# Product brief: fixed-wing VTOL quadplane drone

**Who and why**
- Survey firms and university field labs map land where there is no runway. They need an aircraft that rises and lands vertically on four lift rotors, then cruises on its wing.
- They order from our catalogue, fly it with a crew of two, and fit their own cameras.

**Volume and cost**
- 150 a year, in small lots.
- A middle-priced product: cost matters, but less than flight time and safe landings.

**Flight**
- Electric, 3 m nominal span.
- Payload 4 kg; at most 16 kg ready to fly without it.
- 2.5 hours in the air with full payload.
- Cruise at 18 m/s or more; full control throw up to 30 m/s.
- Strong enough for a 3 g pull-up with full payload.
- 44.4 V supply, to suit the chargers customers own.

**Payload interface**
- Four M4 screws on a 60 x 80 mm pattern under the body.
- 12 V at 3 A, and data.
- A clear view straight down, at least 50 mm across.
- Room for a payload that hangs 250 mm below its mounting face while the aircraft stands on the ground.

**Transport and field use**
- Travels in a van: no piece longer than 1.8 m with the propellers off.
- The airframe goes together and comes apart by hand. Propellers may need a key.

**Environment**
- Outdoors, -20 to 55 °C.
- Rain and spray to IPX5 (IEC 60529).

**Safety**
- All motors can be stopped by hand on the ground and by radio, even if the flight computer has failed.

**Open**
- Construction, materials, processes and suppliers are the designer's choice.

The designer's answer:

## Loads, taken at an honest mass

The brief allows 16 kg empty. With formed plastic skins and aluminium booms I estimate 18.2 kg, so I size the structure at 22.2 kg loaded: 22.2 x 9.81 = 218 N in level flight and 653 N at 3 g. The payload pulls on its plate with 4 x 9.81 x 3 = 118 N. For landing I take 2 g on four feet, 109 N each.

## Where five propellers fit

A large disc saves hover power. At 55 N each, an 813 mm propeller needs an ideal 360 W; a 610 mm one would need a third more. The lift rotors stand on two booms 617 mm from the centreline, 1,160 mm apart fore and aft. The cruise propeller, 457 mm, goes behind the body, because the nose is wanted for the 6.4 kg battery and for an airspeed port in clean air.

The rear discs pass close to the pusher. With upright rotors and a 508 mm pusher the tip circles would touch. Leaning the booms outward by 6° opens about 25 mm, which is thin in gusts. The 457 mm propeller makes it about 50 mm, for some 2% more power in cruise. The lean also helps yaw: at 49 N of thrust the side force is 5.1 N, and 5.1 x 0.58 m gives 3.0 N m, which adds to the rotor's own reaction torque.

The lift motors drive directly. Each controller is limited to 30 A and 93 N, so four give 370 N against 218 N. Hover at 20 kg draws an estimated 58 A, or 644 W a motor. If all of it reached the shaft at 2,600 rpm, that would be 2.4 N m, the motor's continuous rating. At 22.2 kg it could reach 2.6 N m, within the 4.5 N m peak but only for short hovers. Scaled from the hover at 20 kg, 30 A would lift only 49 x (30/14.5)^(2/3) = 80 N, so the 93 N must be measured. In cruise I expect to draw about 600 W; if 85% of it reaches the pusher's shaft at 5,000 rpm, that is 1.0 N m against 1.2 rated. The pusher motor's own two ball bearings take the thrust.

## An inverted V closes the booms

A level tailplane with two fins would need the same total area, but three panels and two corner joints. Two panels at 30° meet at one apex and need two servos. Their 0.22 m² gives a horizontal tail volume of 0.22 x 0.75 x 1.1 / (0.89 x 0.30) = 0.68.

## A wing that fits the van

A one-piece 3 m wing breaks the 1.8 m limit, so each wing slides onto carbon tubes that run through the body to both boom ribs. At 3 g the wing outside the body carries 296 N at 0.64 m, or 190 N m. The 30 x 26 main joiner has a section modulus of 1,155 mm³, so it sees 164 MPa. A 12 x 10 rear joiner 92 mm behind it takes twist. Outboard of the boom, 173 N at 0.41 m gives 71 N m, and 263 MPa in the 20 x 18 spar if it works alone. The tubes' lay-up isn't fixed yet, so their supplier's bending strength must still show that they carry this. A sprung plunger in a grooved pin holds each wing on.

## Skins without laminating

Carbon sandwich would save about 1.4 kg, but ten shells on each aircraft mean 1,500 lay-ups a year. I vacuum-form ABS instead, over one simple tool per shell, and accept the extra mass. Every shell opens one way, so it leaves its tool freely.

A 0.9 mm skin buckles early. Foam strips about 31 mm apart leave 28 mm clear and raise its limit to roughly 3.75 x (0.9/28)² = 0.39% strain (0.28% in the 33 mm over the main joiner), against about 0.25% at 3 g with the skins sharing the bending. Flat ribs and horns are laser-cut phenolic laminate, with reamed hinge holes. Frames and decks are plywood. Shapes that combine bosses, pockets and curved faces are PA12, sintered without tooling. Ailerons and ruddervators are sawn from extruded ABS. Only their first hinge locates them; the other notches are 8 mm wide over 2 mm ribs, since ABS moves some 2 mm over that length between assembly and -20 °C.

## Booms, legs and payload

The booms are 6063-T6 flat-oval tube, 29 x 43 x 1.1, wide enough to hold the lift controllers. The worst section is the 14 mm cable slot near the front wing screw: 93 N x 0.51 m is 47 N m, or 56 MPa, against a yield of at least 170. The slot's edge raises this locally, and its fatigue life must still be worked out. The boom alone bends about 2.4 mm at the front rotor at full lift, and twist in the wing adds to that. Motor mounts are milled aluminium. Two hand screws, 159 mm apart, clamp each boom to its wing.

Two bows of 7075-T6 strip, 50 x 3.42, form the legs. At the bolt holes 109 N x 0.192 m gives 275 MPa, against a yield near 500. On two feet alone it would be 550, so for uneven landings the strip must become 4 mm thick, which brings that to 402 MPa and adds about 0.14 kg. They hold the payload plate 287 mm above the ground, less some 12 mm of flex under the loaded weight. The plate is 3 mm laminate on eight knurled screws, with the M4 pattern, a 56 mm window and a sealed receptacle.

## Control forces

An aileron at full throw and 30 m/s needs 0.7 N m. A 14 mm servo arm drives a 25 mm horn. At 20° of aileron the servo stands at 38° and needs 0.7 x 11.1/23.5 = 0.33 N m, against 0.4 rated. A ruddervator, scaled by size and throw, needs about 0.35 N m, or 0.35 x 10.2/13.6 = 0.26 at its servo. All four surfaces use the same bought servo.

## Current, leads and the stop

A 12-cell, 1,600 Wh pack feeds one power board. Each side takes 2 x 30 = 60 A through blind-mate plugs with 60 A contacts, which sets the controllers' limit. Leads run inside the wings and booms, with a plug at every field joint. Transistors in the controllers' return are switched off by a button in either wing tip or by the radio's relay, without a command from the autopilot. To reach a button under the nose, a hand would have to pass between two turning propellers; the tips are 0.6 m from the nearest disc. Each button has its own two wires, so the wing plugs have 12 signal contacts, where 10 would be one short. A button closes its circuit, so that a loose contact can't stop the motors in flight, and the crew tries both before each flight. Fed through the autopilot, the radio could fail with it. The radio and its relay therefore have their own 5 V converter and wires from the power board, and 1 kΩ resistors in the data wires keep the autopilot's 7.4 V from harming them. The pusher's controller has its fins in the airstream: 18 W x 0.85 K/W is 15 K above the air.

## Keeping rain out

The cover presses a 2 mm foam tape down to 1.3 mm on a printed coaming round the hull. The body breathes through a membrane and drains through a duckbill valve. Motors stand in the open, and their controllers are potted.

## Building and servicing it

Frames, decks and autopilot become a skeleton that drops into the hull. Firewall, legs, payload plate, root fairings and sleeves follow. Wings and tail are built on their spars, then closed with skins. The cover carries radio, receiver and airspeed sensor, and one lead joins it to the body. Two ring screws open it for the battery and the wing latches. The tail comes off with snap buttons.

## Check against the brief

- **Span:** met, 3.0 m over the end plates.
- **Payload and 3 g:** 4 kg is met by lift, at 1.7 times the loaded weight, or about 1.5 by the hover estimate. The main tubes' strength isn't shown yet; the whole airframe is to be load-tested.
- **Empty mass:** missed, an estimated 18.2 kg against 16. The 2.2 m² of shells must become carbon sandwich after all, at 1,500 lay-ups a year, which saves about 1.4 of their 2.5 kg. A 1,600 Wh pack of 300 Wh/kg instead of 250 must save another 1.1; the 15.7 kg that leaves, or 15.8 with the thicker legs, is still to be weighed. The lighter pack also moves the balance about 1.1 x 306 / 21.1 = 16 mm aft, which has to be made good together with the new shells.
- **Endurance:** missed. At about 600 W I expect 2.2 hours, not 2.5. At 20 kg, 600 x (20/22.2)^1.5 = 513 W would give 2.6 hours, at 20 m/s. The shorter pusher propeller adds some 2% to the power, which leaves about 2.5 hours, so a flight with full payload must prove it. If the estimate leaves out the payload's own 36 W, that takes another 7%, which must be saved elsewhere.
- **Cruise:** 21 m/s planned, to be tested. Stall near 18 m/s leaves a thin margin, so the autopilot must start the lift rotors below 20 m/s, or below 19 at 20 kg. In cruise it may bank no more than 25°, where the stall rises to 18/√(cos 25°) = 18.9 m/s. Flight tests must correct both settings.
- **Control at 30 m/s:** servo torque met, with 0.33 and 0.26 N m against 0.4; flight to be tested.
- **Supply:** met, 44.4 V.
- **Payload interface:** met, with M4 nuts on 60 x 80 mm, 12 V at 3 A and data in the receptacle, a 56 mm view and about 275 mm below the plate when loaded.
- **Van:** met. The longest piece is a boom, 1,559 mm with its cap.
- **By hand:** met for the airframe; the propellers and the payload's M4 screws need a key.
- **IPX5 and -20 to 55 °C:** to be tested.
- **Motor stop:** met in the circuit, by a button in each wing tip, clear of every disc, and by radio, whose supply and relay wires don't pass through the autopilot.
- **Volume:** the processes suit 150 a year, except that the shells' six lay-ups a working day still need a workshop.
- **Cost:** not costed; parts and labour must be, carbon shells included, before release.

Other weak spots: the power board bears all five motors at their limits, 163 A with the electronics, only for seconds. It needs copper bars that bear this for as long as the motors can, laid out with the shunt and the stop's transistors, and the 8 AWG battery leads must be tested with them. The linkages leave about 0.4° of play at an aileron and 0.6° at a ruddervator; a flutter sum up to 1.2 x 30 = 36 m/s must allow this, or the fits must be closer. The 50 mm between propeller tips must survive gusts, which has to be measured with the booms under load. Warm skins grow against the carbon spar: at 55 °C this adds about 0.28% strain, so they may ripple over the joiner even in level flight, and elsewhere at 3 g. The carbon shells must cure this.

The model below doesn't have the carbon shells, the lighter battery, the thicker legs or the copper bars yet. Nobody may fly it before the main tubes' strength, the flutter sum, the copper bars and the tip gap are settled and the stall guard is set; sales wait for the shells, the lighter battery, the thicker legs, the booms' fatigue life and the open tests too.

design.py (build123d, millimetres) builds the pieces and their assembly, and ends with product, the parts list, where each made piece names the folder of its shop programs. Its other words: bodies: what moves as one, the first standing still; joins: how the copies of a body hold; joints: a tree, each at 0 in the pose drawn; loops: pins that close a linkage; cables: drawn only; order: each copy with the way it comes from, and how far; show: about six seconds of the product at work; yearly: how many are made in a year; spec: the ratings, loads, sizes and flows of such a product; drives: what moves each axis; tools: tool points with their payload; balances: it walks, flies, swims or balances. Part 1 of 4:

FILE: design.py
"""A 3 m electric VTOL quadplane: four lift rotors on two booms, a pusher and an inverted-V tail.

x runs along the span toward the left wing, y aft and z up. Handed pieces are drawn once and mirrored.
"""
import math
from bisect import bisect
from collections import namedtuple
from functools import cache

from build123d import *


# ---- stock and fastenings
ply, laminate = 3, 2
bond = 0.1  # glue line
clear = {3: 3.4, 4: 4.5, 5: 5.5}  # clearance holes
insert_length = {3: 5, 4: 6, 5: 8}  # heat-set inserts in holes of d + 1; their knurl, 0.4 larger, isn't drawn
insert_flange = (8.5, 1)
tee_flange, tee_barrel = 15, 6  # of the M4 nuts that are bonded into the payload plate
tapping_d, tapping_length, tapping_pilot = 2.2, 6.5, 1.7
washer_t, washer_free = 0.5, 0.6  # rubber sealing washers, squeezed and free
bush_d, bush_length = 11, 12  # brass bush with an M8x1 thread

# ---- pod: station, half width, back, chine, belly, half width of the flat belly
pod_rows = [(-580, 0, 347, 347, 347, 0), (-570, 16, 366, 353, 334, 3), (-550, 33, 386, 367, 323, 10), (-517, 55, 409, 389, 313, 22),
            (-462, 79, 435, 417, 303, 38), (-400, 94, 454, 439, 296, 50), (-330, 103, 467, 453, 292, 55), (-285, 106, 471, 458, 291, 56),
            (-150, 107, 475, 463, 291, 56), (-40, 107, 471, 459, 291, 56), (60, 107, 459, 447, 291, 56), (165, 106, 441, 428, 291, 56),
            (240, 98, 428, 413, 291, 54), (310, 77, 414, 396, 297, 38), (400, 38, 388, 362, 315, 10)]
pod_nose, pod_end = pod_rows[0][0], pod_rows[-1][0]
pod_side, belly_z = pod_rows[8][1], pod_rows[8][4]
pod_wall = 1.6
seal_t, seal_free, seal_w, gasket_free = 1.3, 2, 3, 1.5  # seals of soft urethane foam (8 kPa), squeezed and free
coaming_t, coaming_leg, coaming_lip, coaming_depth = 1.1, 7, 4, 4.5  # the rim that carries the seal
coamings = {"nose": (-573, -400), "front": (-400, -100), "middle": (-100, 200), "rear": (200, 393.8)}
nose_flat, nose_wall, nose_round = 0.3, 2, -574  # the outer and the inner skin begin so far behind the nose's point
cover_at = Pos(0, 0, seal_t)
latch_ys, latch_size, latch_boss, latch_well, latch_floor, latch_depth = (-149, 29), 40, 33, 30, 3.5, 12
latch_thread, latch_ring = 4, 27  # each screw is wound through an insert in its plate and stays there, and its ring folds up as the cover's handle
gnss_y, gnss_seat, gnss_d, gnss_h = -104, 494, 25, 39
link_y, link_seat, link_d, link_h = 309, 417, 22, 47  # the radio link's antenna
bracket_x, bracket_y = 57, 275
port_y, port_z, port_d, port_length, port_barb = -565, 381, 18, 26, 8  # airspeed port
purge_back, purge_flat, purge_seat = 12, 7.5, 9.525  # the screw on top of it, which opens its bore for blowing out
static_y, static_z, static_d, static_x = -503, 405, 1.5, 9  # a hole in each flank, where the nose has the pressure of the free air

# ---- inside the pod
nose_frame_y, battery_frame_y, wing_frame_y, tail_frame_y = -430, -160, 40, 258
deck_z, deck_half, tab_w = 309, 62, 30
side_x, side_low = 73.5, 320
shelf_z, payload_pitch, lens_d, payload_plug_y = 398, (60, 80), 56, 64  # the payload is screwed to the belly's plate on the bench, inside it or hanging between the legs
way_x, way_z = 87, 392  # the cable way outside each side plate
bay_y = (battery_frame_y + wing_frame_y) / 2
door_w, door_l, door_t, door_rib, opening_w, opening_l = 112, 188, 3, 14, 82, 160
spacer_d, spacer_h, spacer_sink = 8, 3, 0.2  # they pass through hull and gasket, and the plate is screwed against them
door_screws = [*((x, y) for x in (48, -48) for y in (-70, 0, 70)), (0, 87), (0, -87)]
battery_w, battery_l, battery_h, strap_w, strap_t, strap_ys = 116, 244, 112, 25, 1.5, (-380, -220)
tray_y, battery_y = (nose_frame_y + battery_frame_y) / 2, nose_frame_y + 2 + battery_l / 2
rail_z, rail_x, rail_tab = 388.5, 76, 8  # two rails and the nose frame shut the battery in; the straps only hold it down
magnet_d, magnet_t, magnet_reach = 12, 4, 17  # 32 N a pair, against 17 N of seal and suction
firewall_t, firewall_lip, firewall_gap, grommet_d, grommet_circle, grommet_step = 6, 1.5, 1.45, 6, 53, 22  # a grommet for each phase of the pusher
seal_pinch = 0.5  # the firewall's arch widens at its foot, and presses on the edge of the cover's seal
vent_y, vent_d = 140, 10  # the sealed pod breathes through a membrane, and sheds the 25 W of battery and avionics through its skin
drain_at, drain_d = (38, 60), 6
board_w, board_l, board_r, board_t, board_y, board_pitch, standoff = 120, 100, 4, 1.6, -98, (110, 90), 10
board_z = shelf_z + ply + standoff
xt60_pitch, xt60_h = 7.2, 10  # the XT60 sockets of the three outlets; their leads' plugs aren't drawn
board_pads = {"battery": ((-7, -41), (7, -41)),  # plus, minus
              **{name: ((x + way * xt60_pitch / 2, 43), (x - way * xt60_pitch / 2, 43)) for name, x, way in (("left", 38, 1), ("right", -38, -1), ("pusher", 0, 1))}}
board_plugs, payload_way_x = {"autopilot": (28, 21), "payload": (-23, 21), "cover": (-28, 30), "stop": (48, 12)}, -65  # the right wing's stop plug mirrors the left's
autopilot_y, autopilot_size, damper = 100, (50, 84, 28), (14, 6)
Unit = namedtuple("Unit", "w l h x y")  # a cased module with a screw flange at each end
# Radio, receiver and air data unit hang under the cover with their aerials and hoses, and one lead joins them to the power board.
radio, receiver, radio_z = Unit(36, 52, 16, -31, 215), Unit(36, 44, 14, 31, 215), 420
airspeed, airspeed_z, flange_t, flange_reach = Unit(30, 22, 14, 0, -465), 408, 2, 5
nipples, nipple_h = {"pitot": (0, -5), "static": (static_x, static_z - airspeed_z)}, 3
cooler_y, cooler, cooler_pitch, cooler_cap, fins = 312, (36, 56, 11), (52, 40), (50, 11.5), (8, 1.2, 14)  # the pusher's controller stands in the belly with its fins in the airstream: 0.85 K/W for 18 W

# ---- legs
leg_ys, leg_w, leg_t = (-255, 213), 50, 3.42
leg_flat, leg_radius, leg_angle, foot_sole = 77, 115, 79.5, 3
leg_pitch, leg_block = (68, 28), (88, 44)

# ---- wing and tail panels, each in its own frame: x along the span, y along the chord
Panel = namedtuple("Panel", "root tip lead_root lead_tip trail_root trail_tip thick camber flap_from flap_to flap_chord flap_nose lug throw arm horn")
span, tip_cap, wing_z, incidence, dihedral = 3000, 10, 418, 2.6, 0.4
boom_x, boom_z = 617, 386
tail_z, tail_slope, apex_cap = 398, 30, 16
tail_length = boom_x / math.cos(math.radians(tail_slope))
wing = Panel(120, span / 2 - laminate - tip_cap, -160, -82, 189, 159, 0.12, 0.03, 742, 1483, 82, 10.2, 4, 20, 14, 25)
tail = Panel(38, tail_length - apex_cap, 1000, 1024, 1178, 1178, 0.10, 0, 100, 602, 63, 6.4, 3.4, 25, 12, 15)  # its pushrod stands 9 under the skin
wing_at = Pos(0, 0, wing_z) * Rot(0, -dihedral, 0) * Rot(-incidence, 0, 0)  # the left wing
tail_at = Pos(-boom_x, 0, tail_z) * Rot(0, -tail_slope, 0)  # the right tail panel
flap_gap, tail_top_gap, hinge_inset = 14, 8, 31
notch_ws = (3.6, 8, 8)  # the first hinge locates a surface; the others let it grow and shrink 2.4 with the weather
skin, skin_seam, flap_wall, hinge_d, hinge_bore, plug_depth = 0.9, 0.15, 0.8, 3, 3.25, 10
hinge_fit, hinge_bush, link_pin, link_fit = 3.03, 4, 2, 2.03  # ribs and horns are reamed or bushed, which leaves a ruddervator 0.6 degrees of play and an aileron 0.4
horn_drain_d, horn_drain_ys = 3, (12, 29)  # rain runs out of a ruddervator's hollow section through the horn at its foot
breather_at, breather_d = (986, 56), 3
plate_top = [(-85, 0), (-69, 24), (-38, 41), (4, 51), (50, 53), (100, 51), (155, 43), (221, 25)]
plate_bottom = [(218, -19), (120, -23), (20, -25), (-30, -25), (-67, -18)]
plate_notch, plate_screw_ys = (160, 1), (-38, 82)
thumb_ys, thumb_d, thumb_h, thumb_tab, seat_d, seat_h = (-57, 102), 14, 13, 6, 24, 5.5
socket_screw_x, socket_screw_ys = 23, (1028, 1093, 1160)

# ---- inside wing and tail
joiners = {"main": (-22, 30, 26), "rear": (70, 12, 10)}  # station, outside, bore; each slides in a sleeve 2 larger
spar_y, spar_d, tail_spar_d, tail_spar_share = 8, 20, 10, 0.23
tip_boss_d = 28  # it runs into both flanges of the tip cap, and so holds the skins to the spar in heat and cold
root_rib_w, inner_rib_x, boom_rib_w, servo_rib_t, rib_web, rib_flange = 14, 370, 28, 4.6, 2, 1.4
pin_reach, pin_d, pin_bar, pin_length, pin_groove, pin_root, pin_thread, plunger_x = 21, 8, 7.938, 57, 5, 4, 8, 74  # behind the rear joiner, so that the plunger's knob stands free in the rear bay
pin_hole, snout_d = 10, 12
plunger_seat = pin_root / 2 + bond + 19  # from the pin's axis to the plunger's hexagon
plug_y, boom_plug_x, boom_plug_z, plug_w, plug_l, plug_h, socket_h = -88, 619, -12, 12, 24, 10, 12
boot_t, plug_gap, plug_nose = 1, 0.6, (8, 20)  # each blind-mate plug floats 0.5 in a rubber boot
collar_t, collar_reach, collar_squeeze, socket_mouth = 1.2, 2, 0.2, 3  # the boot's collar seals sideways in the socket's mouth, wherever its play leaves the joint
thumb_length, thumb_thread, seat_tube, seat_tube_d, seat_bore, seat_sink, peg_d = 23, 11, 8, 8, 6, 2.6, 14
link_length, clevis_length, clevis_slot, clevis_w, pushrod_length = 46, 16, 8.5, 6, 25
servo_x, servo_y, servo_t, servo_ear_x, servo_ear_ys, servo_lead_y = (5, 40), (-8, 22), 10, 24, (-11, 25), 16
servo_plug = (7, 7.6, 3.6)
lid_x, lid_y, lid_t, lid_r, lid_screws = (-4, 48), (-15, 29), 1, 4, ((44, 7), (1, 23))
tongue_x, tongue_steps = 16, [((1021, 1099), (-3.2, 1.6)), ((1098, 1165), (-1.2, 1.2))]  # along the chord, and through it
compass, compass_y = (8, 20, 12), -19  # in each wing tip, 0.85 m from the nearest motor or power lead
button_y, button_d = -53, 12  # the stop button in each wing tip, 0.6 m from the nearest propeller's disc
# Stiffeners of rigid structural foam (150 kg/m3) stand between the skins about 31 apart, which keeps them smooth to a strain of 0.4%: over 3 g, or level flight at 55 C.
# They are halved into the ribs, and so set each rib's station and twist.
Stiffener = namedtuple("Stiffener", "panel x0 x1 y0 y1")
stiffener_t, stiffener_lap, lead_x = 3, 7, 665
inner_bay, outer_bay = (wing.root + root_rib_w, boom_x - boom_rib_w / 2), (boom_x + boom_rib_w / 2, wing.tip - plug_depth)
stiffener_rows = {
    "Inner": [Stiffener(wing, inner_bay[0], inner_rib_x - laminate / 2, -132, -132), *(Stiffener(wing, *inner_bay, y, y) for y in (-103, -71, -40, -4, 25, 56, 87, 118, 149))],
    "Outer": [Stiffener(wing, outer_bay[0], 1140, -100, -84), *(Stiffener(wing, *outer_bay, *ys) for ys in ((-68, -58), (-36, -34), (-5, -5), (22, 22))), Stiffener(wing, wing.flap_from + 51, outer_bay[1], 50, 44),
              *(Stiffener(wing, outer_bay[0], wing.flap_from - flap_gap - laminate, y, y) for y in (54, 86, 118, 146))],
    "Tail": [Stiffener(tail, tail.flap_from + 51, tail.tip - plug_depth, *ys) for ys in ((1054, 1069), (1080, 1088))]}
stiffeners = {f"{bay} stiffener {letter}": row for bay, rows in stiffener_rows.items() for letter, row in zip("ABCDEFGHJK", rows)}

# ---- booms
boom_front, boom_rear, boom_w, boom_h = -626, 919, 29, 43
boom_wall = 1.1
cant, rotor_y = 6, 580  # booms and lift rotors lean outward
boom_at = Pos(boom_x, 0, boom_z) * Rot(0, cant, 0)
saddle_rows, saddle_wall, saddle_roof, saddle_gap = [(-162, 23), (-118, 54), (120, 54), (160, 23)], 1.6, 1.2, 0.5  # station, height above the boom's axis
mount_y, mount_w, mount_low, mount_disc, mount_chamfer = (-28, 140), 25.4, 14, 48, 4
mount_screw_ys, mount_key, mount_pocket, mount_wire = (42, 132), (22.4, 14, 4), (18, 56, 118, 4.5), (4.8, 27.5, 11)
mount_screw_length, post_d, post_wall, lift_esc, lift_plug = 40, 9.525, 2.4, (17, 58, 20), (18, 8, 10)
cable_slot = (14, 42)  # narrow and round-ended, since the boom's moment is greatest here
snaps, snap_play = {"Front snap button": (882, 8), "Rear snap button": (912, 6)}, 0.2  # station and size; the leading one can't drop into the rear hole
drain_ys = (-600, 600)  # in the keel
spigot_y, spigot_bore, tail_plug_z = 826, 22, 11.5
socket_rows = [(919, 29, 43, 0), (1000, 28.5, 41, 1), (1090, 27, 36, 3), (1155, 24, 29, 5), (1174, 18, 21, 6), (1184, 7, 9, 6)]  # station, width, height, rise
socket_room = [(spigot_y - 1, spigot_bore, 37.6, 0), (935, spigot_bore, 37.6, 0), (1000, 25, 37.5, 1), (1090, 23.5, 32.5, 3), (1152, 20.5, 25.5, 5)]
pocket_x, fin_pockets = 12, [((1049, 1077), 6.5), ((1101, 1126), 4.2)]
fin_rows = [(38, 0, 0, 0), (24, 1, -1, -0.5), (10, 2.5, -9, -2), (-3, 3, -35, -4)]  # span, thickening, lead, drop

# ---- motors and propellers: radius, chord, leading edge ahead of the pitch axis, blade angle, thickness, rise
lift_d, lift_h, lift_hub, lift_hub_h, lift_bolts, lift_prop_bolts = 104, 27, 34, 11, 32, 23
pusher_y, pusher_z, pusher_d, pusher_hub, pusher_hub_h, pusher_bolts, pusher_prop_bolts = 466, 351, 68, 28, 14, 30, 18
pusher_h = pusher_y - pod_end - pusher_hub_h / 2
lift_blade = [(8, 27, 13.5, 0, 8, 0), (40, 32, 17, 6, 7.5, 0), (80, 49, 26, 19, 7, -2), (130, 65, 34, 27, 6, -4), (180, 72, 37, 28, 5.5, -3),
              (240, 59, 30, 21, 4.5, 6), (300, 40, 18, 11, 3.5, 15), (360, 27, 11, 7, 2.5, 19), (398, 21, 7, 6, 2, 18), (406, 14, 4, 6, 1.4, 17)]
pusher_blade = [(7, 20, 10, 5, 10, 0), (35, 23, 13, 36, 8, -1), (75, 34, 18, 34, 6, -2), (120, 36, 19, 23, 5, -2), (150, 32, 16, 18, 4, -1),
                (195, 23, 11, 14, 2.6, -1), (220, 13, 5, 12, 1.8, 0), (228, 6, 1, 12, 1.2, 0)]
rotors = {"front left": (1, -1, 50, -1), "rear left": (1, 1, 127.5, 1), "front right": (-1, -1, 129.5, 1), "rear right": (-1, 1, 53, -1)}  # side, end, angle, hand
pusher_angle = 6.5


# ======== plain bodies and placing
def rod(a, b, d):
    return Solid.make_cylinder(d / 2, (Vector(b) - Vector(a)).length, Plane(Vector(a), z_dir=Vector(b) - Vector(a)))


def slab(xs, ys, zs):
    return Solid.make_box(*(abs(b - a) for a, b in (xs, ys, zs)), Plane((min(xs), min(ys), min(zs))))


def cut(*bodies):
    for body in bodies:
        add(body, mode=Mode.SUBTRACT)


def join(*bodies):
    for body in bodies:
        add(body)


def bore(place, d, z0, z1):
    """A round body along the z of a place."""
    return place * rod((0, 0, z0), (0, 0, z1), d)


def insert_hole(place, d):
    return bore(place, d + 1, 0.5, -insert_length[d] - 2.5)


def corners(w, l):
    return [(sx * w / 2, sy * l / 2) for sx in (1, -1) for sy in (1, -1)]


def ring(d, count, start=0):
    return [(d / 2 * math.cos(a), d / 2 * math.sin(a)) for a in (math.radians(start + 360 * k / count) for k in range(count))]


def turned(*profile):
    """A solid about z from its (radius, z) outline."""
    return Solid.revolve(Face(Wire.make_polygon([(r, 0, z) for r, z in profile])), 360, Axis.Z)


def curve(points):
    return Edge.make_spline([Vector(p) for p in points], parameters=list(range(len(points))))


def closed(*runs):
    """A wire through runs of points: a spline for each run, and straight lines between them."""
    edges = []
    for run, after in zip(runs, runs[1:] + runs[:1]):
        if len(run) > 1:
            edges.append(curve(run))
        if (Vector(run[-1]) - Vector(after[0])).length > 1e-6:
            edges.append(Edge.make_line(run[-1], after[0]))
    return Wire(edges)


def spot(place, *point):
    return (place * Pos(*point)).position


def heading(place, *way):
    return spot(place, *way) - place.position


def flipped(v):
    return Vector(-v.X, v.Y, v.Z)


def on_side(place, side):
    """A place (side 1), or its twin across the centre plane (side -1)."""
    return place if side > 0 else Location(Plane(flipped(place.position), -flipped(heading(place, 1, 0, 0)), flipped(heading(place, 0, 0, 1))))


def both(*places):
    """The places, then their twins."""
    return [on_side(place, side) for side in (1, -1) for place in places]


def handed(piece):
    with BuildPart() as twin:
        add(piece.mirror(Plane.YZ))
    return twin.part


def between(stations, values, at):
    """A smooth curve through the values that never overshoots them."""
    steps = [b - a for a, b in zip(stations, stations[1:])]
    rates = [(b - a) / h for a, b, h in zip(values, values[1:], steps)]
    slopes = [rates[0], *(3 * (g + h) / ((2 * h + g) / p + (h + 2 * g) / q) if p * q > 0 else 0 for p, q, g, h in zip(rates, rates[1:], steps, steps[1:])), rates[-1]]
    k = min(max(bisect(stations, at) - 1, 0), len(steps) - 1)
    t, h = (at - stations[k]) / steps[k], steps[k]
    return (1 + 2 * t) * (1 - t) ** 2 * values[k] + t * (1 - t) ** 2 * h * slopes[k] + t * t * (3 - 2 * t) * values[k + 1] + t * t * (t - 1) * h * slopes[k + 1]


def closing_in(first, last, steps):
    """Stations for a loft, closer together toward its end."""
    return [first + (last - first) * math.sin(1.4 * k / steps) / math.sin(1.4) for k in range(steps + 1)]


# ======== the pod's skin
@cache
def pod_row(y):
    stations = [math.sqrt(row[0] - pod_nose) for row in pod_rows]
    half, back, belly, flat = (between(stations, [row[k] for row in pod_rows], math.sqrt(max(y - pod_nose, 0))) for k in (1, 2, 4, 5))
    return half, back, chine(y), belly, flat


def chine(y):
    return between([row[0] for row in pod_rows], [row[3] for row in pod_rows], y)


def pod_point(y, t, upper):
    """The skin at station y, from the middle of the back or the belly's flat (t = 0) to the chine (t = 1)."""
    half, back, edge, belly, flat = pod_row(y)
    rise, drop = back - edge, edge - belly
    if upper:
        poles = [(0, back), (0.55 * half, back), (half - 0.8 * rise * half / pod_side - 0.08 * half, back - 0.1 * rise), (half - 0.03 * rise, back - 0.3 * rise), (half, edge)]
    else:
        bilge = flat + 0.55 * (half - flat)
        poles = [(flat, belly), (bilge - 0.1 * (half - flat), belly), (bilge, belly + 0.1 * drop), (half - 0.2 * (half - flat), belly + 0.45 * drop), (half, edge)]
    x, z = (sum(math.comb(4, k) * t ** k * (1 - t) ** (4 - k) * p[i] for k, p in enumerate(poles)) for i in (0, 1))
    return Vector(x, y, z)


def pod_half(y, upper, depth=0.0, count=12):
    """The left half of that outline, depth under the skin, in the plane of the station."""
    if depth and y < nose_round:
        centre, share = Vector(0, nose_round, chine(nose_round)), math.sqrt((y - pod_nose - depth) / (nose_round - pod_nose - depth))
        return [Vector(0, y, chine(y)) + (p - centre) * share for p in pod_half(nose_round, upper, depth, count)]
    points, step = [], 1e-3
    for k in range(count + 1):
        t = k / count
        p = pod_point(y, t, upper)
        along = (pod_point(y, t + step, upper) - pod_point(y, t - step, upper)).normalized()
        inward = Vector(along.Z, 0, -along.X) * (1 if upper else -1)
        slope = (pod_point(y + step, t, upper) - p).dot(inward) / step
        points.append(p + inward * depth * math.hypot(1, slope))
    return points


def pod_runs(y, upper, depth=0.0):
    """The outline of the cover or hull from its right chine to its left; the hull's flat belly parts it in two."""
    left = pod_half(y, upper, depth)
    left[-1] = Vector(left[-1].X, y, chine(y))
    right = [flipped(p) for p in left[::-1]]
    return [right + left[1:]] if upper else [right, left]


def pod_stations(first, last, steps=56):
    """Stations for a loft, with the nose's distance from the first and the last."""
    return [pod_nose + q * q for q in closing_in(math.sqrt(first), math.sqrt(last), steps)]


@cache
def hull_body():
    return Solid.make_loft([closed(*pod_runs(y, False)) for y in pod_stations(nose_flat, pod_end - pod_nose)])


def pod_shell(upper):
    """The wall of the cover or hull, and the solid tip that closes its nose."""
    wall = [closed(*pod_runs(y, upper), *(run[::-1] for run in pod_runs(y, upper, pod_wall)[::-1])) for y in pod_stations(nose_wall, pod_end - pod_nose)]
    return Solid.make_loft(wall), Solid.make_loft([closed(*pod_runs(y, upper)) for y in pod_stations(nose_flat, nose_wall, 4)])


def back_z(x, y, depth=0.0):
    points = pod_half(y, True, depth, 40)
    return between([p.X for p in points[:-3]], [p.Z for p in points[:-3]], abs(x))


def on_back(x, y):
    """A place on the cover, with z square to its skin."""
    normal = Vector(back_z(x - 3, y) - back_z(x + 3, y), back_z(x, y - 3) - back_z(x, y + 3), 6).normalized()
    return Location(Plane((x, y, back_z(x, y)), Vector(0, 1, 0).cross(normal), normal))


def on_belly(y):
    """A place on the belly's flat, with z square to its skin and pointing in."""
    return Pos(0, y, pod_row(y)[3]) * Rot(math.degrees(math.atan2(pod_row(y + 3)[3] - pod_row(y - 3)[3], 6)), 0, 0)


def rim_line(depth=0.0):
    """The chine in plan, depth inside the skin: from the left rear round the nose to the right rear."""
    left = []
    for k in range(1, 61):
        q = math.sqrt(pod_end - pod_nose) * k / 60
        y, dy = pod_nose + q * q, 2 * q * 1e-3
        along = Vector(pod_row(y + dy)[0] - pod_row(y - dy)[0], 2 * dy).normalized()
        left.append(Vector(pod_row(y)[0], y) + Vector(-along.Y, along.X) * depth)
    return [*left[::-1], Vector(0, pod_nose + depth), *(flipped(p) for p in left)]


# ======== wing and tail sections
def edges_at(panel, x):
    share = (x - panel.root) / (panel.tip - panel.root)
    return panel.lead_root + share * (panel.lead_tip - panel.lead_root), panel.trail_root + share * (panel.trail_tip - panel.trail_root)


def foil_point(panel, x, u, side, depth=0.0):
    """A NACA four-digit section, with a trailing edge two skins thick; u is the share of the chord, side 1 or -1 the face."""
    lead, trail = edges_at(panel, x)
    chord = trail - lead

    def outside(u):
        half = 5 * panel.thick * (0.2969 * math.sqrt(u) - 0.126 * u - 0.3516 * u ** 2 + 0.2843 * u ** 3 - 0.1036 * u ** 4) * chord + skin * u
        mean = panel.camber * chord * (u * (0.8 - u) / 0.16 if u < 0.4 else (0.2 + 0.8 * u - u * u) / 0.36)
        return Vector(x, lead + u * chord, mean + side * half)

    if u in (0, 1):
        return Vector(x, trail, side * (skin - depth)) if u else Vector(x, lead + depth, 0)
    along = (outside(u + 1e-6) - outside(u - 1e-6)).normalized()
    return outside(u) + Vector(0, along.Z, -along.Y) * depth * side


def share_at(panel, x, y):
    lead, trail = edges_at(panel, x)
    return (y - lead) / (trail - lead)


def foil_z(panel, x, y, side, depth=0.0):
    return foil_point(panel, x, share_at(panel, x, y), side, depth).Z


def mid_z(panel, x, y):
    return (foil_z(panel, x, y, 1) + foil_z(panel, x, y, -1)) / 2


def foil_run(panel, x, side, depth=0.0, upto=1.0):
    return [foil_point(panel, x, upto * (k / 24) ** 2, side, depth) for k in range(25)]


def foil_wire(panel, x, depth=0.0, upto=1.0):
    return closed(foil_run(panel, x, 1, depth, upto)[::-1] + foil_run(panel, x, -1, depth, upto)[1:])


def foil_body(panel, x0, x1, depth=0.0, upto=1.0):
    return Solid.make_loft([foil_wire(panel, x, depth, upto) for x in (x0, x1)], True)


def mid_point(panel, x, y):
    return Vector(x, y, mid_z(panel, x, y))


def hinge_point(panel, x):
    return mid_point(panel, x, edges_at(panel, x)[1] - panel.flap_chord)


@cache
def flap_at(panel):
    """The frame of an aileron or ruddervator: x along its hinge from the horn's outer face, y toward the trailing edge."""
    start, end = hinge_point(panel, panel.flap_from), hinge_point(panel, panel.flap_to)
    aft = Vector(start.X, edges_at(panel, start.X)[1], 0) - start
    return Location(Plane(start, (end - start).normalized(), (end - start).cross(aft).normalized()))


def on_hinge(panel, x):
    """Where the straight hinge line passes the station x."""
    start, way = flap_at(panel).position, heading(flap_at(panel), 1, 0, 0)
    return start + way * ((x - start.X) / way.X)


def hinge_span(panel):
    """The ends of a hinge rod in the flap's frame. It lies loose between a rib and the end plate, or the socket and the apex."""
    xs = (boom_x + boom_rib_w / 2 + 0.5, span / 2 - laminate - 0.5) if panel is wing else (pocket_x + 0.5, tail.tip + plug_depth - 0.5)
    return [spot(flap_at(panel).inverse(), *on_hinge(panel, x)).X for x in xs]


def hinge_length(panel):
    return hinge_span(panel)[1] - hinge_span(panel)[0]


def hinge_way(panel):
    first, last = hinge_span(panel)
    return flap_at(panel) * rod((first - 2, 0, 0), (last + 2, 0, 0), hinge_bore + 0.25)


def flap_skin(panel, x, y, side, depth=0.0):
    """The height of the skin in the flap's frame."""
    z = 0
    for _ in range(3):
        p = spot(flap_at(panel), x, y, z)
        z = spot(flap_at(panel).inverse(), p.X, p.Y, foil_z(panel, p.X, p.Y, side, depth)).Z
    return z


def flap_length(panel):
    return panel.flap_to - panel.flap_from - laminate


def lug_xs(panel):
    """The three hinges, in the flap's frame."""
    return [laminate + x for x in (hinge_inset, flap_length(panel) / 2, flap_length(panel) - hinge_inset)]


def web_y(panel):
    """The front face of the rear web, in the flap's frame."""
    return -panel.flap_nose - 1.5 - ply


@cache
def servo_at(panel):
    """The servo's frame within the flap's: x along its shaft, and its flat side parallel to the lower skin."""
    ahead, behind = (flap_skin(panel, servo_ear_x, y - link_length, -1) for y in lid_y)
    slope = (behind - ahead) / (lid_y[1] - lid_y[0])
    z = ahead - slope * lid_y[0] + servo_t / 2 + lid_t
    return Pos(0, -math.sqrt(link_length ** 2 - (z - panel.arm + panel.horn) ** 2), z) * Rot(math.degrees(math.atan(slope)), 0, 0)


def servo_throw(panel):
    return round(math.degrees(math.asin(panel.horn / panel.arm * math.sin(math.radians(panel.throw)))))


def bay_at(panel):
    return flap_at(panel) * servo_at(panel)


def spar_ends(panel):
    if panel is wing:
        return mid_point(wing, inner_rib_x - 6, spar_y), mid_point(wing, wing.tip + 4, spar_y)
    return tuple(foil_point(tail._replace(thick=0), x, tail_spar_share, 0) for x in (tongue_x - 6, tail.tip + 5))


def spar_body(panel, grow=2 * bond):
    a, b = spar_ends(panel)
    return rod(a - (b - a).normalized() * bond, b + (b - a).normalized() * bond, (spar_d if panel is wing else tail_spar_d) + grow)


def spar_point(panel, x):
    a, b = spar_ends(panel)
    return a + (b - a) * ((x - a.X) / (b.X - a.X))


def joiner_at(which):
    """The joiner's middle in the pod, with z along it; it runs level to the middle of both boom ribs."""
    p = spot(wing_at, *mid_point(wing, boom_x, joiners[which][0]))
    return Pos(0, p.Y, p.Z) * Rot(0, 90, 0)


joiner_end = boom_x + boom_rib_w / 2 - rib_web - 0.5


def sleeve_body(which, x0, x1, grow=2 * bond):
    """The room of a joiner's sleeve, in the wing's frame."""
    return bore(wing_at.inverse() * joiner_at(which), joiners[which][1] + 2 + grow, x0, x1)


def at_root(y):
    """A place on the wing's root face, with z outboard."""
    return Pos(mid_point(wing, wing.root, y)) * Rot(0, 90, 0)


def seat_at(y):
    """The underside of a thumb screw's seat, in the wing's frame."""
    return Pos(boom_x, y, foil_z(wing, boom_x, y, 1) - seat_sink)


boom_plug_at = Pos(boom_plug_x, plug_y, boom_plug_z)
pin_at = joiner_at("rear") * Pos(0, pin_reach, wing.root - bond)  # the left latch pin's shoulder; it runs with the joiners
plunger_on_pin = Pos(0, plunger_seat, plunger_x - wing.root) * Rot(-90, 0, 0)


def oval_wire(y, w, h, z=0.0):
    """The booms' flat oval, across y."""
    r, s = w / 2, (h - w) / 2
    return Wire([Edge.make_three_point_arc((r, y, z + s), (0, y, z + s + r), (-r, y, z + s)), Edge.make_line((-r, y, z + s), (-r, y, z - s)),
                 Edge.make_three_point_arc((-r, y, z - s), (0, y, z - s - r), (r, y, z - s)), Edge.make_line((r, y, z - s), (r, y, z + s))])


def oval_body(y0, y1, grow=0.0):
    return Solid.extrude(Face(oval_wire(y0, boom_w + 2 * grow, boom_h + 2 * grow)), (0, y1 - y0, 0))


def blade_body(rows, hand):
    """One blade along +x. With hand 1 it leads toward +y, so it lifts toward +z when it turns anticlockwise."""
    wires, radii = [], [row[0] for row in rows]
    for r in closing_in(radii[0], radii[-1], 14):
        chord, ahead, angle, thick, rise = (between(radii, [row[i] for row in rows], r) for i in range(1, 6))
        cos, sin, points = math.cos(math.radians(angle)), math.sin(math.radians(angle)), []
        for j in range(-6, 7):
            u = (j / 6) ** 2
            high = math.copysign(1.3 * thick * math.sqrt(u) * (1 - u) + 0.4 * u, j) + 0.12 * chord * u * (1 - u) * min(angle / 16, 1)
            along = ahead - u * chord
            points.append((r, hand * (along * cos - high * sin), rise + along * sin + high * cos))
        wires.append(closed(points))
    return Solid.make_loft(wires)


# ======== pod
def hull_side_holes():
    """Openings under each root fairing: (y, z, length, height, corner radius)."""
    plug = (wing_at * at_root(plug_y)).position
    rounds = [*((joiner_at(k).position, d + 2) for k, (_, d, _) in joiners.items()), (pin_at.position, snout_d)]
    return [*(round_hole(p.Y, p.Z, d + 0.4) for p, d in rounds), (plug.Y, plug.Z, plug_l, plug_w + 2, 4)]


def hull_belly_holes():
    """Openings in the flat belly: (x, y, width, length, corner radius)."""
    rounds = [(x, at + y, clear[5]) for at in leg_ys for x, y in corners(*leg_pitch)] + [(x, bay_y + y, spacer_d + 0.4) for x, y in door_screws]
    well = spot(on_belly(cooler_y), 0, 0, pod_wall / 2).Y
    rounds += [(0, vent_y, vent_d), (*drain_at, drain_d)]
    return [*(round_hole(*hole) for hole in rounds), (0, bay_y, opening_w, opening_l, 10), (0, well, cooler[0] + 2, cooler[1] + 2, 3)]


def cover_holes():
    rounds = [*((0, on_back(0, y).position.Y - 0.2, latch_boss + 1.2) for y in latch_ys), (0, gnss_y, 8), (0, link_y, link_d + 0.6), *((s * bracket_x, bracket_y, 4) for s in (1, -1))]
    return [round_hole(*hole) for hole in rounds]


def opening(u, v, w, l, r):
    """A round, a slot or a rounded rectangle, as a face."""
    with BuildSketch() as hole:
        with Locations((u, v)):
            if w == l == 2 * r:
                Circle(r)
            elif l == 2 * r:
                SlotOverall(w, l)
            elif r:
                RectangleRounded(w, l, r)
            else:
                Rectangle(w, l)
    return hole.face()


def round_hole(u, v, d):
    return u, v, d, d, d / 2


def mortise(u, v, w, l):
    return u, v, w + 2 * bond, l + 2 * bond, 0


@cache
def make_hull():
    with BuildPart() as hull:
        join(*pod_shell(False))
        with BuildSketch(Plane.YZ):
            add([opening(*hole) for hole in hull_side_holes()])
        extrude(amount=pod_side + 5, both=True, mode=Mode.SUBTRACT)
        with BuildSketch(Plane.XY.offset(belly_z)):
            add([opening(*hole) for hole in hull_belly_holes()])
        extrude(amount=25, both=True, mode=Mode.SUBTRACT)
    return hull.part


@cache
def make_cover():
    with BuildPart() as cover:
        join(*pod_shell(True))
        with BuildSketch(Plane.XY.offset(belly_z)):
            add([opening(*hole) for hole in cover_holes()])
        extrude(amount=200, mode=Mode.SUBTRACT)
        cut(rod((0, port_y - 2, port_z), (0, port_y + port_length, port_z), port_d))
        cut(rod((-pod_side, static_y, static_z), (pod_side, static_y, static_z), static_d))
    return cover.part


def make_cover_seal():
    edges = [curve([(p.X, p.Y, chine(p.Y)) for p in rim_line(depth)]) for depth in (0.2, seal_w)]
    with BuildPart() as seal:
        add(Solid.extrude(Face.make_surface_from_curves(*edges), (0, 0, seal_free)))
    return seal.part


def coaming_wire(y):
    """The left coaming's section: a leg on the hull's wall, a ledge under the seal, and a lip that stands up inside the cover."""
    edge, wall = chine(y), pod_half(y, False, pod_wall + 1.3 * bond, 40)[10:]
    skew = math.hypot(1, pod_row(y + 0.5)[0] - pod_row(y - 0.5)[0])
    foot, inner, thick = between([p.Z for p in wall], [p.X for p in wall], edge - coaming_leg), pod_row(y)[0] - coaming_depth * skew, coaming_t * skew
    outline = [(wall[-1].X, 0), (foot, -coaming_leg), (foot - thick, -coaming_leg), (inner, -coaming_t), (inner, coaming_lip), (inner + thick, coaming_lip), (inner + thick, 0)]
    return Wire.make_polygon([(x, y, edge + z) for x, z in outline])


def coaming_at(length):
    """The frame of one of its lengths, with y along the chord."""
    first, last = (Vector(pod_row(y)[0], y, chine(y)) for y in coamings[length])
    across = (last - first).cross(Vector(0, 0, 1))
    return Location(Plane(first, across, across.cross(last - first)))


@cache
def coaming(length):
    first, last = coamings[length][0] + bond / 2, coamings[length][1] - bond / 2
    with BuildPart() as rim:
        add(Solid.make_loft([coaming_wire(y) for y in pod_stations(first - pod_nose, last - pod_nose, 30)]))
        if length == "nose":
            y = first + 0.5
            add(slab((bond / 2, pod_row(y)[0] - coaming_depth - coaming_t), (y, y + coaming_t), (chine(y) - 3, chine(y) + coaming_lip - 0.2)))
    return plain(coaming_at(length).inverse() * rim.part)


def rear_arch(y, gap):
    """The outline of the closed cover's inside, less a gap."""
    return [spot(cover_at, *p) for p in pod_runs(y, True, pod_wall + gap)[0]]


def make_firewall_seal():
    with BuildPart() as seal:
        add(Solid.make_loft([closed(rear_arch(y, firewall_gap), rear_arch(y, firewall_gap - seal_free)[::-1]) for y in (pod_end - firewall_t, pod_end - 1)], True))
    return seal.part


def frame_top(y):
    return min(chine(y - ply), chine(y + ply)) - 1.5


def frame_face(y):
    """The room across the hull at a frame, in x and z, taken at the frame's narrower face."""
    narrow = y + math.copysign(ply / 2, y - bay_y)
    left = [Vector(p.X, p.Z) for p in pod_half(narrow, False, pod_wall + bond)]
    face = Face(closed([flipped(p) for p in left[::-1]], left))
    return (face & Pos(-200, frame_top(y) - 400) * Face(Wire.make_polygon([(0, 0), (400, 0), (400, 400), (0, 400)]))).faces()[0]


def frame(y, *holes):
    """A bulkhead with a mortise for a deck's tab, a drain notch, and corners cut back for the coaming."""
    notches = [round_hole(0, pod_row(y)[3] + pod_wall, 9), *((s * pod_row(y)[0], frame_top(y), 2 * coaming_depth + 4, 2 * coaming_leg, 0) for s in (1, -1))]
    with BuildPart() as plate:
        with BuildSketch(Plane.XZ):
            add(frame_face(y))
            add([opening(*hole) for hole in (mortise(0, deck_z + ply / 2, tab_w, ply), *notches, *holes)], mode=Mode.SUBTRACT)
        extrude(amount=ply / 2, both=True)
    return plate.part


side_tab_zs = (362, 415)


def side_mortises():
    return [mortise(s * side_x, z, ply, 20) for s in (1, -1) for z in side_tab_zs]


def side_ways():
    return [round_hole(s * way_x, way_z, 16) for s in (1, -1)]


def rail_mortises():
    return [mortise(s * (rail_x - rail_tab / 2), rail_z, rail_tab, ply) for s in (1, -1)]


def make_nose_frame():
    return frame(nose_frame_y, (0, 364, 84, 72, 14), *rail_mortises())


def make_battery_frame():
    return frame(battery_frame_y, (0, 384, 126, 120, 14), *side_mortises(), *rail_mortises())


def make_wing_frame():
    return frame(wing_frame_y, (0, 379, 126, 110, 14), *side_mortises(), *side_ways())


coax_z = frame_top(tail_frame_y)  # the radio's aerial lead lies in a notch, and lifts out with the cover


def make_tail_frame():
    return frame(tail_frame_y, (0, 356, 124, 66, 22), round_hole(radio.x, coax_z, 12))


def deck(length, *holes):
    """A plywood floor between two frames, with a tab at each end."""
    with BuildPart() as plate:
        with BuildSketch():
            RectangleRounded(2 * deck_half, length - ply, 12)
            Rectangle(tab_w, length + ply)
            add([opening(*hole) for hole in holes], mode=Mode.SUBTRACT)
        extrude(amount=ply)
    return plate.part


def make_battery_tray():
    notches = [(s * deck_half, y - tray_y, 2 * deck_half - battery_w, strap_w + 2, 0) for s in (1, -1) for y in strap_ys]
    return deck(battery_frame_y - nose_frame_y, *notches, (0, -55, 84, 100, 14), (0, 90, 84, 46, 14))


def make_battery_rail():
    """It lies along the battery's side, and hooks behind its corner."""
    x, hook, ends = battery_w / 2 + 0.5, battery_y + battery_l / 2 + 0.5, (nose_frame_y + ply / 2, battery_frame_y - ply / 2)
    with BuildPart() as rail:
        with BuildSketch():
            Polygon((x, ends[0]), (rail_x, ends[0]), (rail_x, ends[1]), (x, ends[1]), (x - 16, hook + 8), (x - 16, hook), (x, hook), align=None)
            add(opening(rail_x - rail_tab / 2, tray_y, rail_tab, battery_frame_y - nose_frame_y + ply, 0))
            add([opening(x, y, 2 * strap_t + 3, strap_w + 4, 1.5) for y in strap_ys], mode=Mode.SUBTRACT)
        extrude(amount=ply / 2, both=True)
    return rail.part


deck_y = (wing_frame_y + tail_frame_y) / 2


def unit_places(unit, at):
    """The two screw holes of a module's flanges."""
    return [at * Pos(s * (unit.w / 2 + flange_reach), 0, 0) for s in (1, -1)]


cover_units = {**{unit: Pos(unit.x, unit.y, radio_z) * Rot(0, 180, 0) for unit in (radio, receiver)}, airspeed: Pos(airspeed.x, airspeed.y, airspeed_z) * Rot(90, 0, 0)}
unit_screws = [at for unit, place in cover_units.items() for at in unit_places(unit, place)]


def make_avionics_deck():
    return deck(tail_frame_y - wing_frame_y, (0, autopilot_y - deck_y, 60, 44, 10), (0, 18, 92, 36, 12))


def make_side_plate():
    ends = battery_frame_y + ply / 2, wing_frame_y - ply / 2
    sleeve = joiner_at("main").position
    with BuildPart() as plate:
        with BuildSketch(Plane.YZ):
            Polygon((ends[0], side_low), (ends[1], side_low), (ends[1], frame_top(ends[1])), (sleeve.Y, frame_top(sleeve.Y)), (ends[0], frame_top(ends[0])), align=None)
            with Locations(*((bay_y, z) for z in side_tab_zs)):
                Rectangle(wing_frame_y - battery_frame_y + ply, 20)
            holes = [round_hole(sleeve.Y, sleeve.Z, joiners["main"][1] + 2 + 2 * bond), (plug_y, 432, 60, 36, 10),
                     *(mortise(bay_y + s * 60, shelf_z + ply / 2, tab_w, ply) for s in (1, -1)), *((bay_y + s * 45, 359, 76, 52, 14) for s in (1, -1))]
            add([opening(*hole) for hole in holes], mode=Mode.SUBTRACT)
        extrude(amount=ply / 2, both=True)
    return plate.part


def make_board_shelf():
    with BuildPart() as plate:
        with BuildSketch():
            Rectangle(2 * side_x - ply, wing_frame_y - battery_frame_y - ply - 1)
            with Locations((0, 60), (0, -60)):
                Rectangle(2 * side_x + ply, tab_w)
            with Locations((0, 52)):
                RectangleRounded(100, 60, 14, mode=Mode.SUBTRACT)
            with Locations((0, board_y - bay_y)):
                RectangleRounded(90, 70, 14, mode=Mode.SUBTRACT)
                with GridLocations(*board_pitch, 2, 2):
                    Circle(clear[3] / 2, mode=Mode.SUBTRACT)
                with Locations((payload_way_x, board_plugs["payload"][1])):
                    Circle(4, mode=Mode.SUBTRACT)  # for the payload's lead
        extrude(amount=ply)
    return plate.part


grommets = [Pos(0, pod_end, pusher_z) * Rot(0, k * grommet_step, 0) * Pos(0, 0, -grommet_circle / 2) * Rot(-90, 0, 0) for k in (1, 0, -1)]


def make_firewall():
    def section(y):
        arch, (right, left) = rear_arch(y, firewall_gap), pod_runs(y, False, pod_wall + bond)
        ledge = Vector(arch[-1].X + seal_pinch, y, chine(y))  # level with the hull's rim, it carries the cover's seal on under the ends of the firewall's
        return closed(arch, [ledge], left[::-1], right[::-1], [flipped(ledge)])

    with BuildPart() as wall:
        add(Solid.make_loft([section(pod_end - firewall_t), section(pod_end)], True))
        for depth, gap in ((pod_wall + 0.5, 0), (0, 2 * bond)):  # a shoulder against the hull's end sets the thrust line and takes the thrust
            shoulder = closed(*pod_runs(pod_end, False, depth), *(run[::-1] for run in pod_runs(pod_end, False, pod_wall + 2.5 + gap)[::-1]))
            extrude(Pos(0, gap, 0) * Face(shoulder), amount=firewall_lip, dir=(0, 1, 0))
        with BuildSketch(Plane.XZ.offset(-pod_end)):
            with Locations((0, pusher_z)):
                with Locations(*ring(pusher_bolts, 4, 45)):
                    Circle(spacer_d / 2 + bond)
            with Locations(*((at.position.X, at.position.Z) for at in grommets)):
                Circle(grommet_d / 2)
        extrude(amount=firewall_t + 1, both=True, mode=Mode.SUBTRACT)
        cut(rod((0, pod_end - 3, pusher_z), (0, pod_end + 1, pusher_z), 14))  # room for the shaft's end
    return wall.part


cooler_at = on_belly(cooler_y)
cooler_screws = [Pos(x, y, cooler[2]) for x, y in corners(*cooler_pitch)]


def cooler_outline(grow):
    return opening(0, 0, cooler[0] + 2 * grow, cooler[1] + 2 * grow, 3 + grow)


def make_controller_seat():
    room = Solid.make_loft([closed(*pod_runs(cooler_y + y, False, pod_wall + bond)) for y in range(-45, 46, 15)])
    with BuildPart() as seat:
        with BuildSketch():
            add(cooler_outline(5.5))
            with GridLocations(*cooler_pitch, 2, 2):
                Circle(4.5)
        extrude(amount=cooler[2])
        extrude(cooler_outline(9), amount=4.5)
        add(cooler_at.inverse() * room, mode=Mode.INTERSECT)
        extrude(cooler_outline(0.5), amount=cooler[2], mode=Mode.SUBTRACT)
        extrude(Pos(0, 0, cooler[2]) * cooler_outline(4.2), amount=-1, mode=Mode.SUBTRACT)  # the gasket's rebate
        cut(*(insert_hole(at, 3) for at in cooler_screws))
    return seat.part


def make_controller_gasket():
    with BuildPart() as gasket:
        with BuildSketch():
            add(cooler_outline(4))
            add(cooler_outline(0.6), mode=Mode.SUBTRACT)
        extrude(amount=gasket_free)
    return gasket.part


# ---- cover fittings
def latch_at(y):
    return cover_at * on_back(0, y) * Pos(0, 0, bond)


def make_latch_plate():
    with BuildPart() as plate:
        with BuildSketch():
            RectangleRounded(latch_size, latch_size, 1.5)
        extrude(amount=1.4)
        add(bore(Pos(), latch_boss, 0, -latch_depth))
        with Locations((0, 0, 1.4)):
            CounterBoreHole(2.5, latch_well / 2, 1.4 + latch_floor)
        with BuildSketch(Plane.XY.offset(-latch_depth)):  # a tube, into which the screw's thread rises as it is undone
            Circle(latch_boss / 2 + 1)
            Circle(8, mode=Mode.SUBTRACT)
        extrude(amount=latch_depth / 2, mode=Mode.SUBTRACT)
        with BuildSketch(Plane.XY.offset(1.4)):
            with GridLocations(latch_size - 9, latch_size - 9, 2, 2):
                Rectangle(5, 5)
        extrude(amount=-0.5, mode=Mode.SUBTRACT)
    return plate.part


def frame_block(reach, top, half=9, hook=3.5):
    """A block that hooks over a frame's top edge (the origin) and reaches so far along y; its top face lies at the place top."""
    way = math.copysign(1, reach)
    with BuildPart() as block:
        add(slab((-half, half), (-way * (ply / 2 + hook), reach + way * (half - 1)), (-12, 20)))
        cut(slab((-half - 1, half + 1), (-ply / 2 - bond, ply / 2 + bond), (-13, 0)), top * slab((-30, 30), (-40, 40), (0, 40)))
    return block.part


def catch(latch_y, frame_y):
    top = Pos(0, -frame_y, -frame_top(frame_y)) * latch_at(latch_y) * Pos(0, 0, -latch_depth)
    with BuildPart() as block:
        add(frame_block(latch_y - frame_y, top))
        cut(insert_hole(top, 4))
    return block.part


def make_front_catch():
    return catch(latch_ys[0], battery_frame_y)


def make_rear_catch():
    return catch(latch_ys[1], wing_frame_y)


def make_magnet_block():
    with BuildPart() as block:
        add(frame_block(magnet_reach, Pos(0, 0, 3), magnet_d / 2 + 4, 0))
        cut(bore(Pos(0, magnet_reach, 3), magnet_d + 2 * bond, 1, -magnet_t))
    return block.part


magnet_blocks = [Pos(0, nose_frame_y, frame_top(nose_frame_y)) * Rot(0, 0, 180), Pos(0, tail_frame_y, frame_top(tail_frame_y))]
magnet_faces = [at * Pos(0, magnet_reach, 3) for at in magnet_blocks]


def under_cover(y0, y1):
    """The room under the cover between two stations, carried on below the chine."""
    arches = [pod_runs(y0 + (y1 - y0) * k / 6, True, pod_wall + bond)[0] for k in range(7)]
    return Solid.make_loft([closed(run, *([p - Vector(0, 0, 20)] for p in (run[-1], run[0]))) for run in arches])


def bow(face, *pads):
    """A rib under the cover, whose ends drop inside the coaming; it holds a magnet down to the place face."""
    y, z = face.position.Y, face.position.Z - seal_t
    half = min(pod_row(y - 4)[0], pod_row(y + 4)[0]) - coaming_depth - 0.8
    with BuildPart() as rib:
        with BuildSketch(Plane.XZ.offset(-y)):
            Polygon((half - 6, z - 9), (half - 1.5, z - 9), (half, z - 5), (half, z + 40), (-half, z + 40), (-half, z - 5), (1.5 - half, z - 9), (6 - half, z - 9),
                    (12 - half, z + 1), (half - 12, z + 1), align=None)
        extrude(amount=4, both=True)
        join(rod((0, y, z), (0, y, z + 40), magnet_d + 4), *pads)
        add(under_cover(y - 22, y + 50), mode=Mode.INTERSECT)
        cut(rod((0, y, z - 1), (0, y, z + magnet_t), magnet_d + 2 * bond))
    return rib.part


def make_nose_bow():
    half, ys = airspeed.w / 2 + 2 * flange_reach, (airspeed.y, airspeed.y + 8.5)
    hangers = [slab((s * half, s * (half - 2 * flange_reach)), ys, (airspeed_z - 5, 450)) for s in (1, -1)]
    with BuildPart() as rib:
        add(bow(magnet_faces[0], *hangers, slab((-half, half), (airspeed.y, magnet_faces[0].position.Y), (magnet_faces[0].position.Z, 450))))
        cut(*(insert_hole(at, 3) for at in unit_screws[4:]))
    return rib.part


def make_radio_bow():
    half = receiver.x + receiver.w / 2 + 2 * flange_reach
    with BuildPart() as rib:
        with BuildSketch(Plane.XY.offset(radio_z)):
            with Locations((0, radio.y)):
                RectangleRounded(2 * half, 26, 4)
        extrude(amount=20)
        with BuildSketch(Plane.XY.offset(radio_z)):
            with Locations((0, radio.y)):
                RectangleRounded(2 * half - 4, 22, 2)
            with Locations(*((at.position.X, radio.y) for at in unit_screws[:4])):
                Rectangle(8, 26, mode=Mode.SUBTRACT)
        extrude(amount=20, mode=Mode.SUBTRACT)
        add(under_cover(radio.y - 20, radio.y + 20), mode=Mode.INTERSECT)
        cut(*(insert_hole(at, 3) for at in unit_screws[:4]))
    return rib.part


static_nipple = Vector(static_x, static_y + 10, static_z)


def make_static_bar():
    """A level passage between the holes in both flanks, so that sideslip cancels and water runs out."""
    with BuildPart() as bar:
        join(rod((-pod_side, static_y, static_z), (pod_side, static_y, static_z), 8), slab((-pod_side, pod_side), (static_y - 2.5, static_y + 2.5), (static_z, 450)))
        add(under_cover(static_y - 8, static_y + 8), mode=Mode.INTERSECT)
        add(rod((static_x, static_y, static_z), static_nipple, 4.5))
        cut(rod((-pod_side, static_y, static_z), (pod_side, static_y, static_z), 3), rod((static_x, static_y, static_z), static_nipple, 2.5))
    return bar.part


bracket_screws = [on_back(s * bracket_x, bracket_y) for s in (1, -1)]


def make_antenna_bracket():
    low = link_seat - bush_length - 2
    arm = slab((-9, 9), (bracket_y, link_y), (magnet_faces[1].position.Z + 1, 450)), slab((-9, 9), (bracket_y + 11, link_y), (low, 450))
    with BuildPart() as bracket:
        add(bow(magnet_faces[1], *(bore(at, 10, 5, -11) for at in bracket_screws), *arm, rod((0, link_y, low), (0, link_y, 450), link_d + 6)))
        add(rod((0, link_y, low + 1), (0, link_y, link_seat), link_d))
        cut(*(insert_hole(at * Pos(0, 0, -pod_wall - bond), 3) for at in bracket_screws))
        cut(bore(Pos(0, link_y, link_seat), bush_d, 1, -bush_length), bore(Pos(0, link_y, link_seat), 7, 0, -20))
    return bracket.part


def make_antenna_seat():
    with BuildPart() as seat:
        add(Pos(0, gnss_y, gnss_seat) * turned((3.5, -30), (14, -30), (14, -1), (13, 0), (bush_d / 2, 0), (bush_d / 2, -bush_length), (3.5, -bush_length)))
        cut(on_back(0, gnss_y) * slab((-20, 20), (-20, 20), (-30, bond)))
    return seat.part


port_at = cover_at * Pos(0, port_y, port_z) * Rot(90, 0, 0)
purge_at = Pos(0, purge_flat, -purge_back) * Rot(-90, 0, 0)

def make_airspeed_port():
    r = port_d / 2 - bond
    with BuildPart() as port:
        add(turned((r - 1, 0), (r, -1), (r, 0.5 - port_length), (r - 0.5, -port_length), (2.5, -port_length), (2.5, 0.4 - port_length - port_barb),
                   (2.1, -port_length - port_barb), (1.5, -port_length - port_barb), (1.5, 0)))
        cut(bore(purge_at, purge_seat, 0, 3), purge_at * turned((0, 0), (2.5, 0), (2.5, -purge_flat), (2.1, -purge_flat), (2.1, -purge_flat - 2), (0, -purge_flat - 3.3)))
    return port.part


# ---- payload door
floor_z = belly_z + pod_wall + bond  # where blocks are bonded into the belly
door_z = floor_z + spacer_sink - spacer_h - door_t


def make_door_frame():
    with BuildPart() as ring_frame:
        with BuildSketch():
            RectangleRounded(door_w - 4, door_l - 2, 12)
            RectangleRounded(opening_w, opening_l, 10, mode=Mode.SUBTRACT)
        extrude(amount=2.5)
        with BuildSketch():  # a rib through the bosses, which takes the payload's weight to the frames
            RectangleRounded(door_w - 13, door_l - 11, 12)
            RectangleRounded(door_w - 19, door_l - 17, 9, mode=Mode.SUBTRACT)
            with Locations(*door_screws):
                Circle(5.5)
        extrude(amount=door_rib)
        seats = [Pos(x, y, spacer_sink) * Rot(180, 0, 0) for x, y in door_screws]
        cut(*(insert_hole(at, 4) for at in seats), *(bore(at, spacer_d + 2 * bond, 0, 1) for at in seats))
    return ring_frame.part


def door_sheet(thickness, hole_d, *holes):
    with BuildPart() as sheet:
        with BuildSketch():
            RectangleRounded(door_w, door_l, 14)
            with Locations(*door_screws):
                Circle(hole_d / 2, mode=Mode.SUBTRACT)
            add([opening(*hole) for hole in holes], mode=Mode.SUBTRACT)
        extrude(amount=thickness)
    return sheet.part


def make_payload_plate():
    nuts = [round_hole(x, y, tee_barrel + 2 * bond) for x, y in corners(*payload_pitch)]
    return door_sheet(door_t, clear[4], round_hole(0, 0, lens_d), round_hole(0, payload_plug_y, 8 + 2 * bond), *nuts)


def make_payload_window():
    with BuildPart() as pane:
        with BuildSketch():
            Circle(lens_d / 2 + 5)
        extrude(amount=1)
    return pane.part


def make_door_gasket():
    return door_sheet(gasket_free, spacer_d + 0.2, (0, 0, opening_w, opening_l, 10))


# ---- legs
leg_top = belly_z - 0.1 - leg_t / 2  # the bow's middle line, with 0.1 for paint and the formed wall's scatter
leg_knee = Vector(leg_flat + leg_radius * math.sin(math.radians(leg_angle)), leg_top - leg_radius * (1 - math.cos(math.radians(leg_angle))))
leg_shin = (leg_knee.Y - foot_sole) / math.sin(math.radians(leg_angle))
foot_x = leg_knee.X + leg_shin * math.cos(math.radians(leg_angle))


def make_leg():
    down = Vector(math.cos(math.radians(leg_angle)), -math.sin(math.radians(leg_angle)))
    out = Vector(-down.Y, down.X)
    with BuildPart() as leg:
        with BuildSketch(Plane.XZ):
            with BuildLine():
                for t in (leg_t / 2, -leg_t / 2):
                    Line((0, leg_top + t), (leg_flat, leg_top + t))
                    RadiusArc((leg_flat, leg_top + t), leg_knee + out * t, leg_radius + t)
                    Line(leg_knee + out * t, leg_knee + out * t + down * leg_shin)
                Line(*(leg_knee + out * t + down * leg_shin for t in (leg_t / 2, -leg_t / 2)))
                mirror(about=Plane.YZ)
            make_face()
        extrude(amount=leg_w / 2, both=True)
        with Locations((0, 0, leg_top)):
            with GridLocations(*leg_pitch, 2, 2):
                Hole(clear[5] / 2, leg_t)
    return leg.part


def make_foot():
    with BuildPart() as foot:
        with BuildSketch(Plane.XZ) as shoe:
            Polygon((-4, 0), (17, 0), (17, 4), (4.5, 7), (1.2, 16), (-6.6, 14.5), align=None)
            fillet(shoe.vertices(), 1.5)
        extrude(amount=leg_w / 2 + 2, both=True)
        cut(Pos(0, 0, foot_sole) * Rot(0, leg_angle - 90, 0) * slab((-leg_t / 2 - bond, leg_t / 2 + bond), (-leg_w / 2 - bond, leg_w / 2 + bond), (0, 20)))
    return foot.part
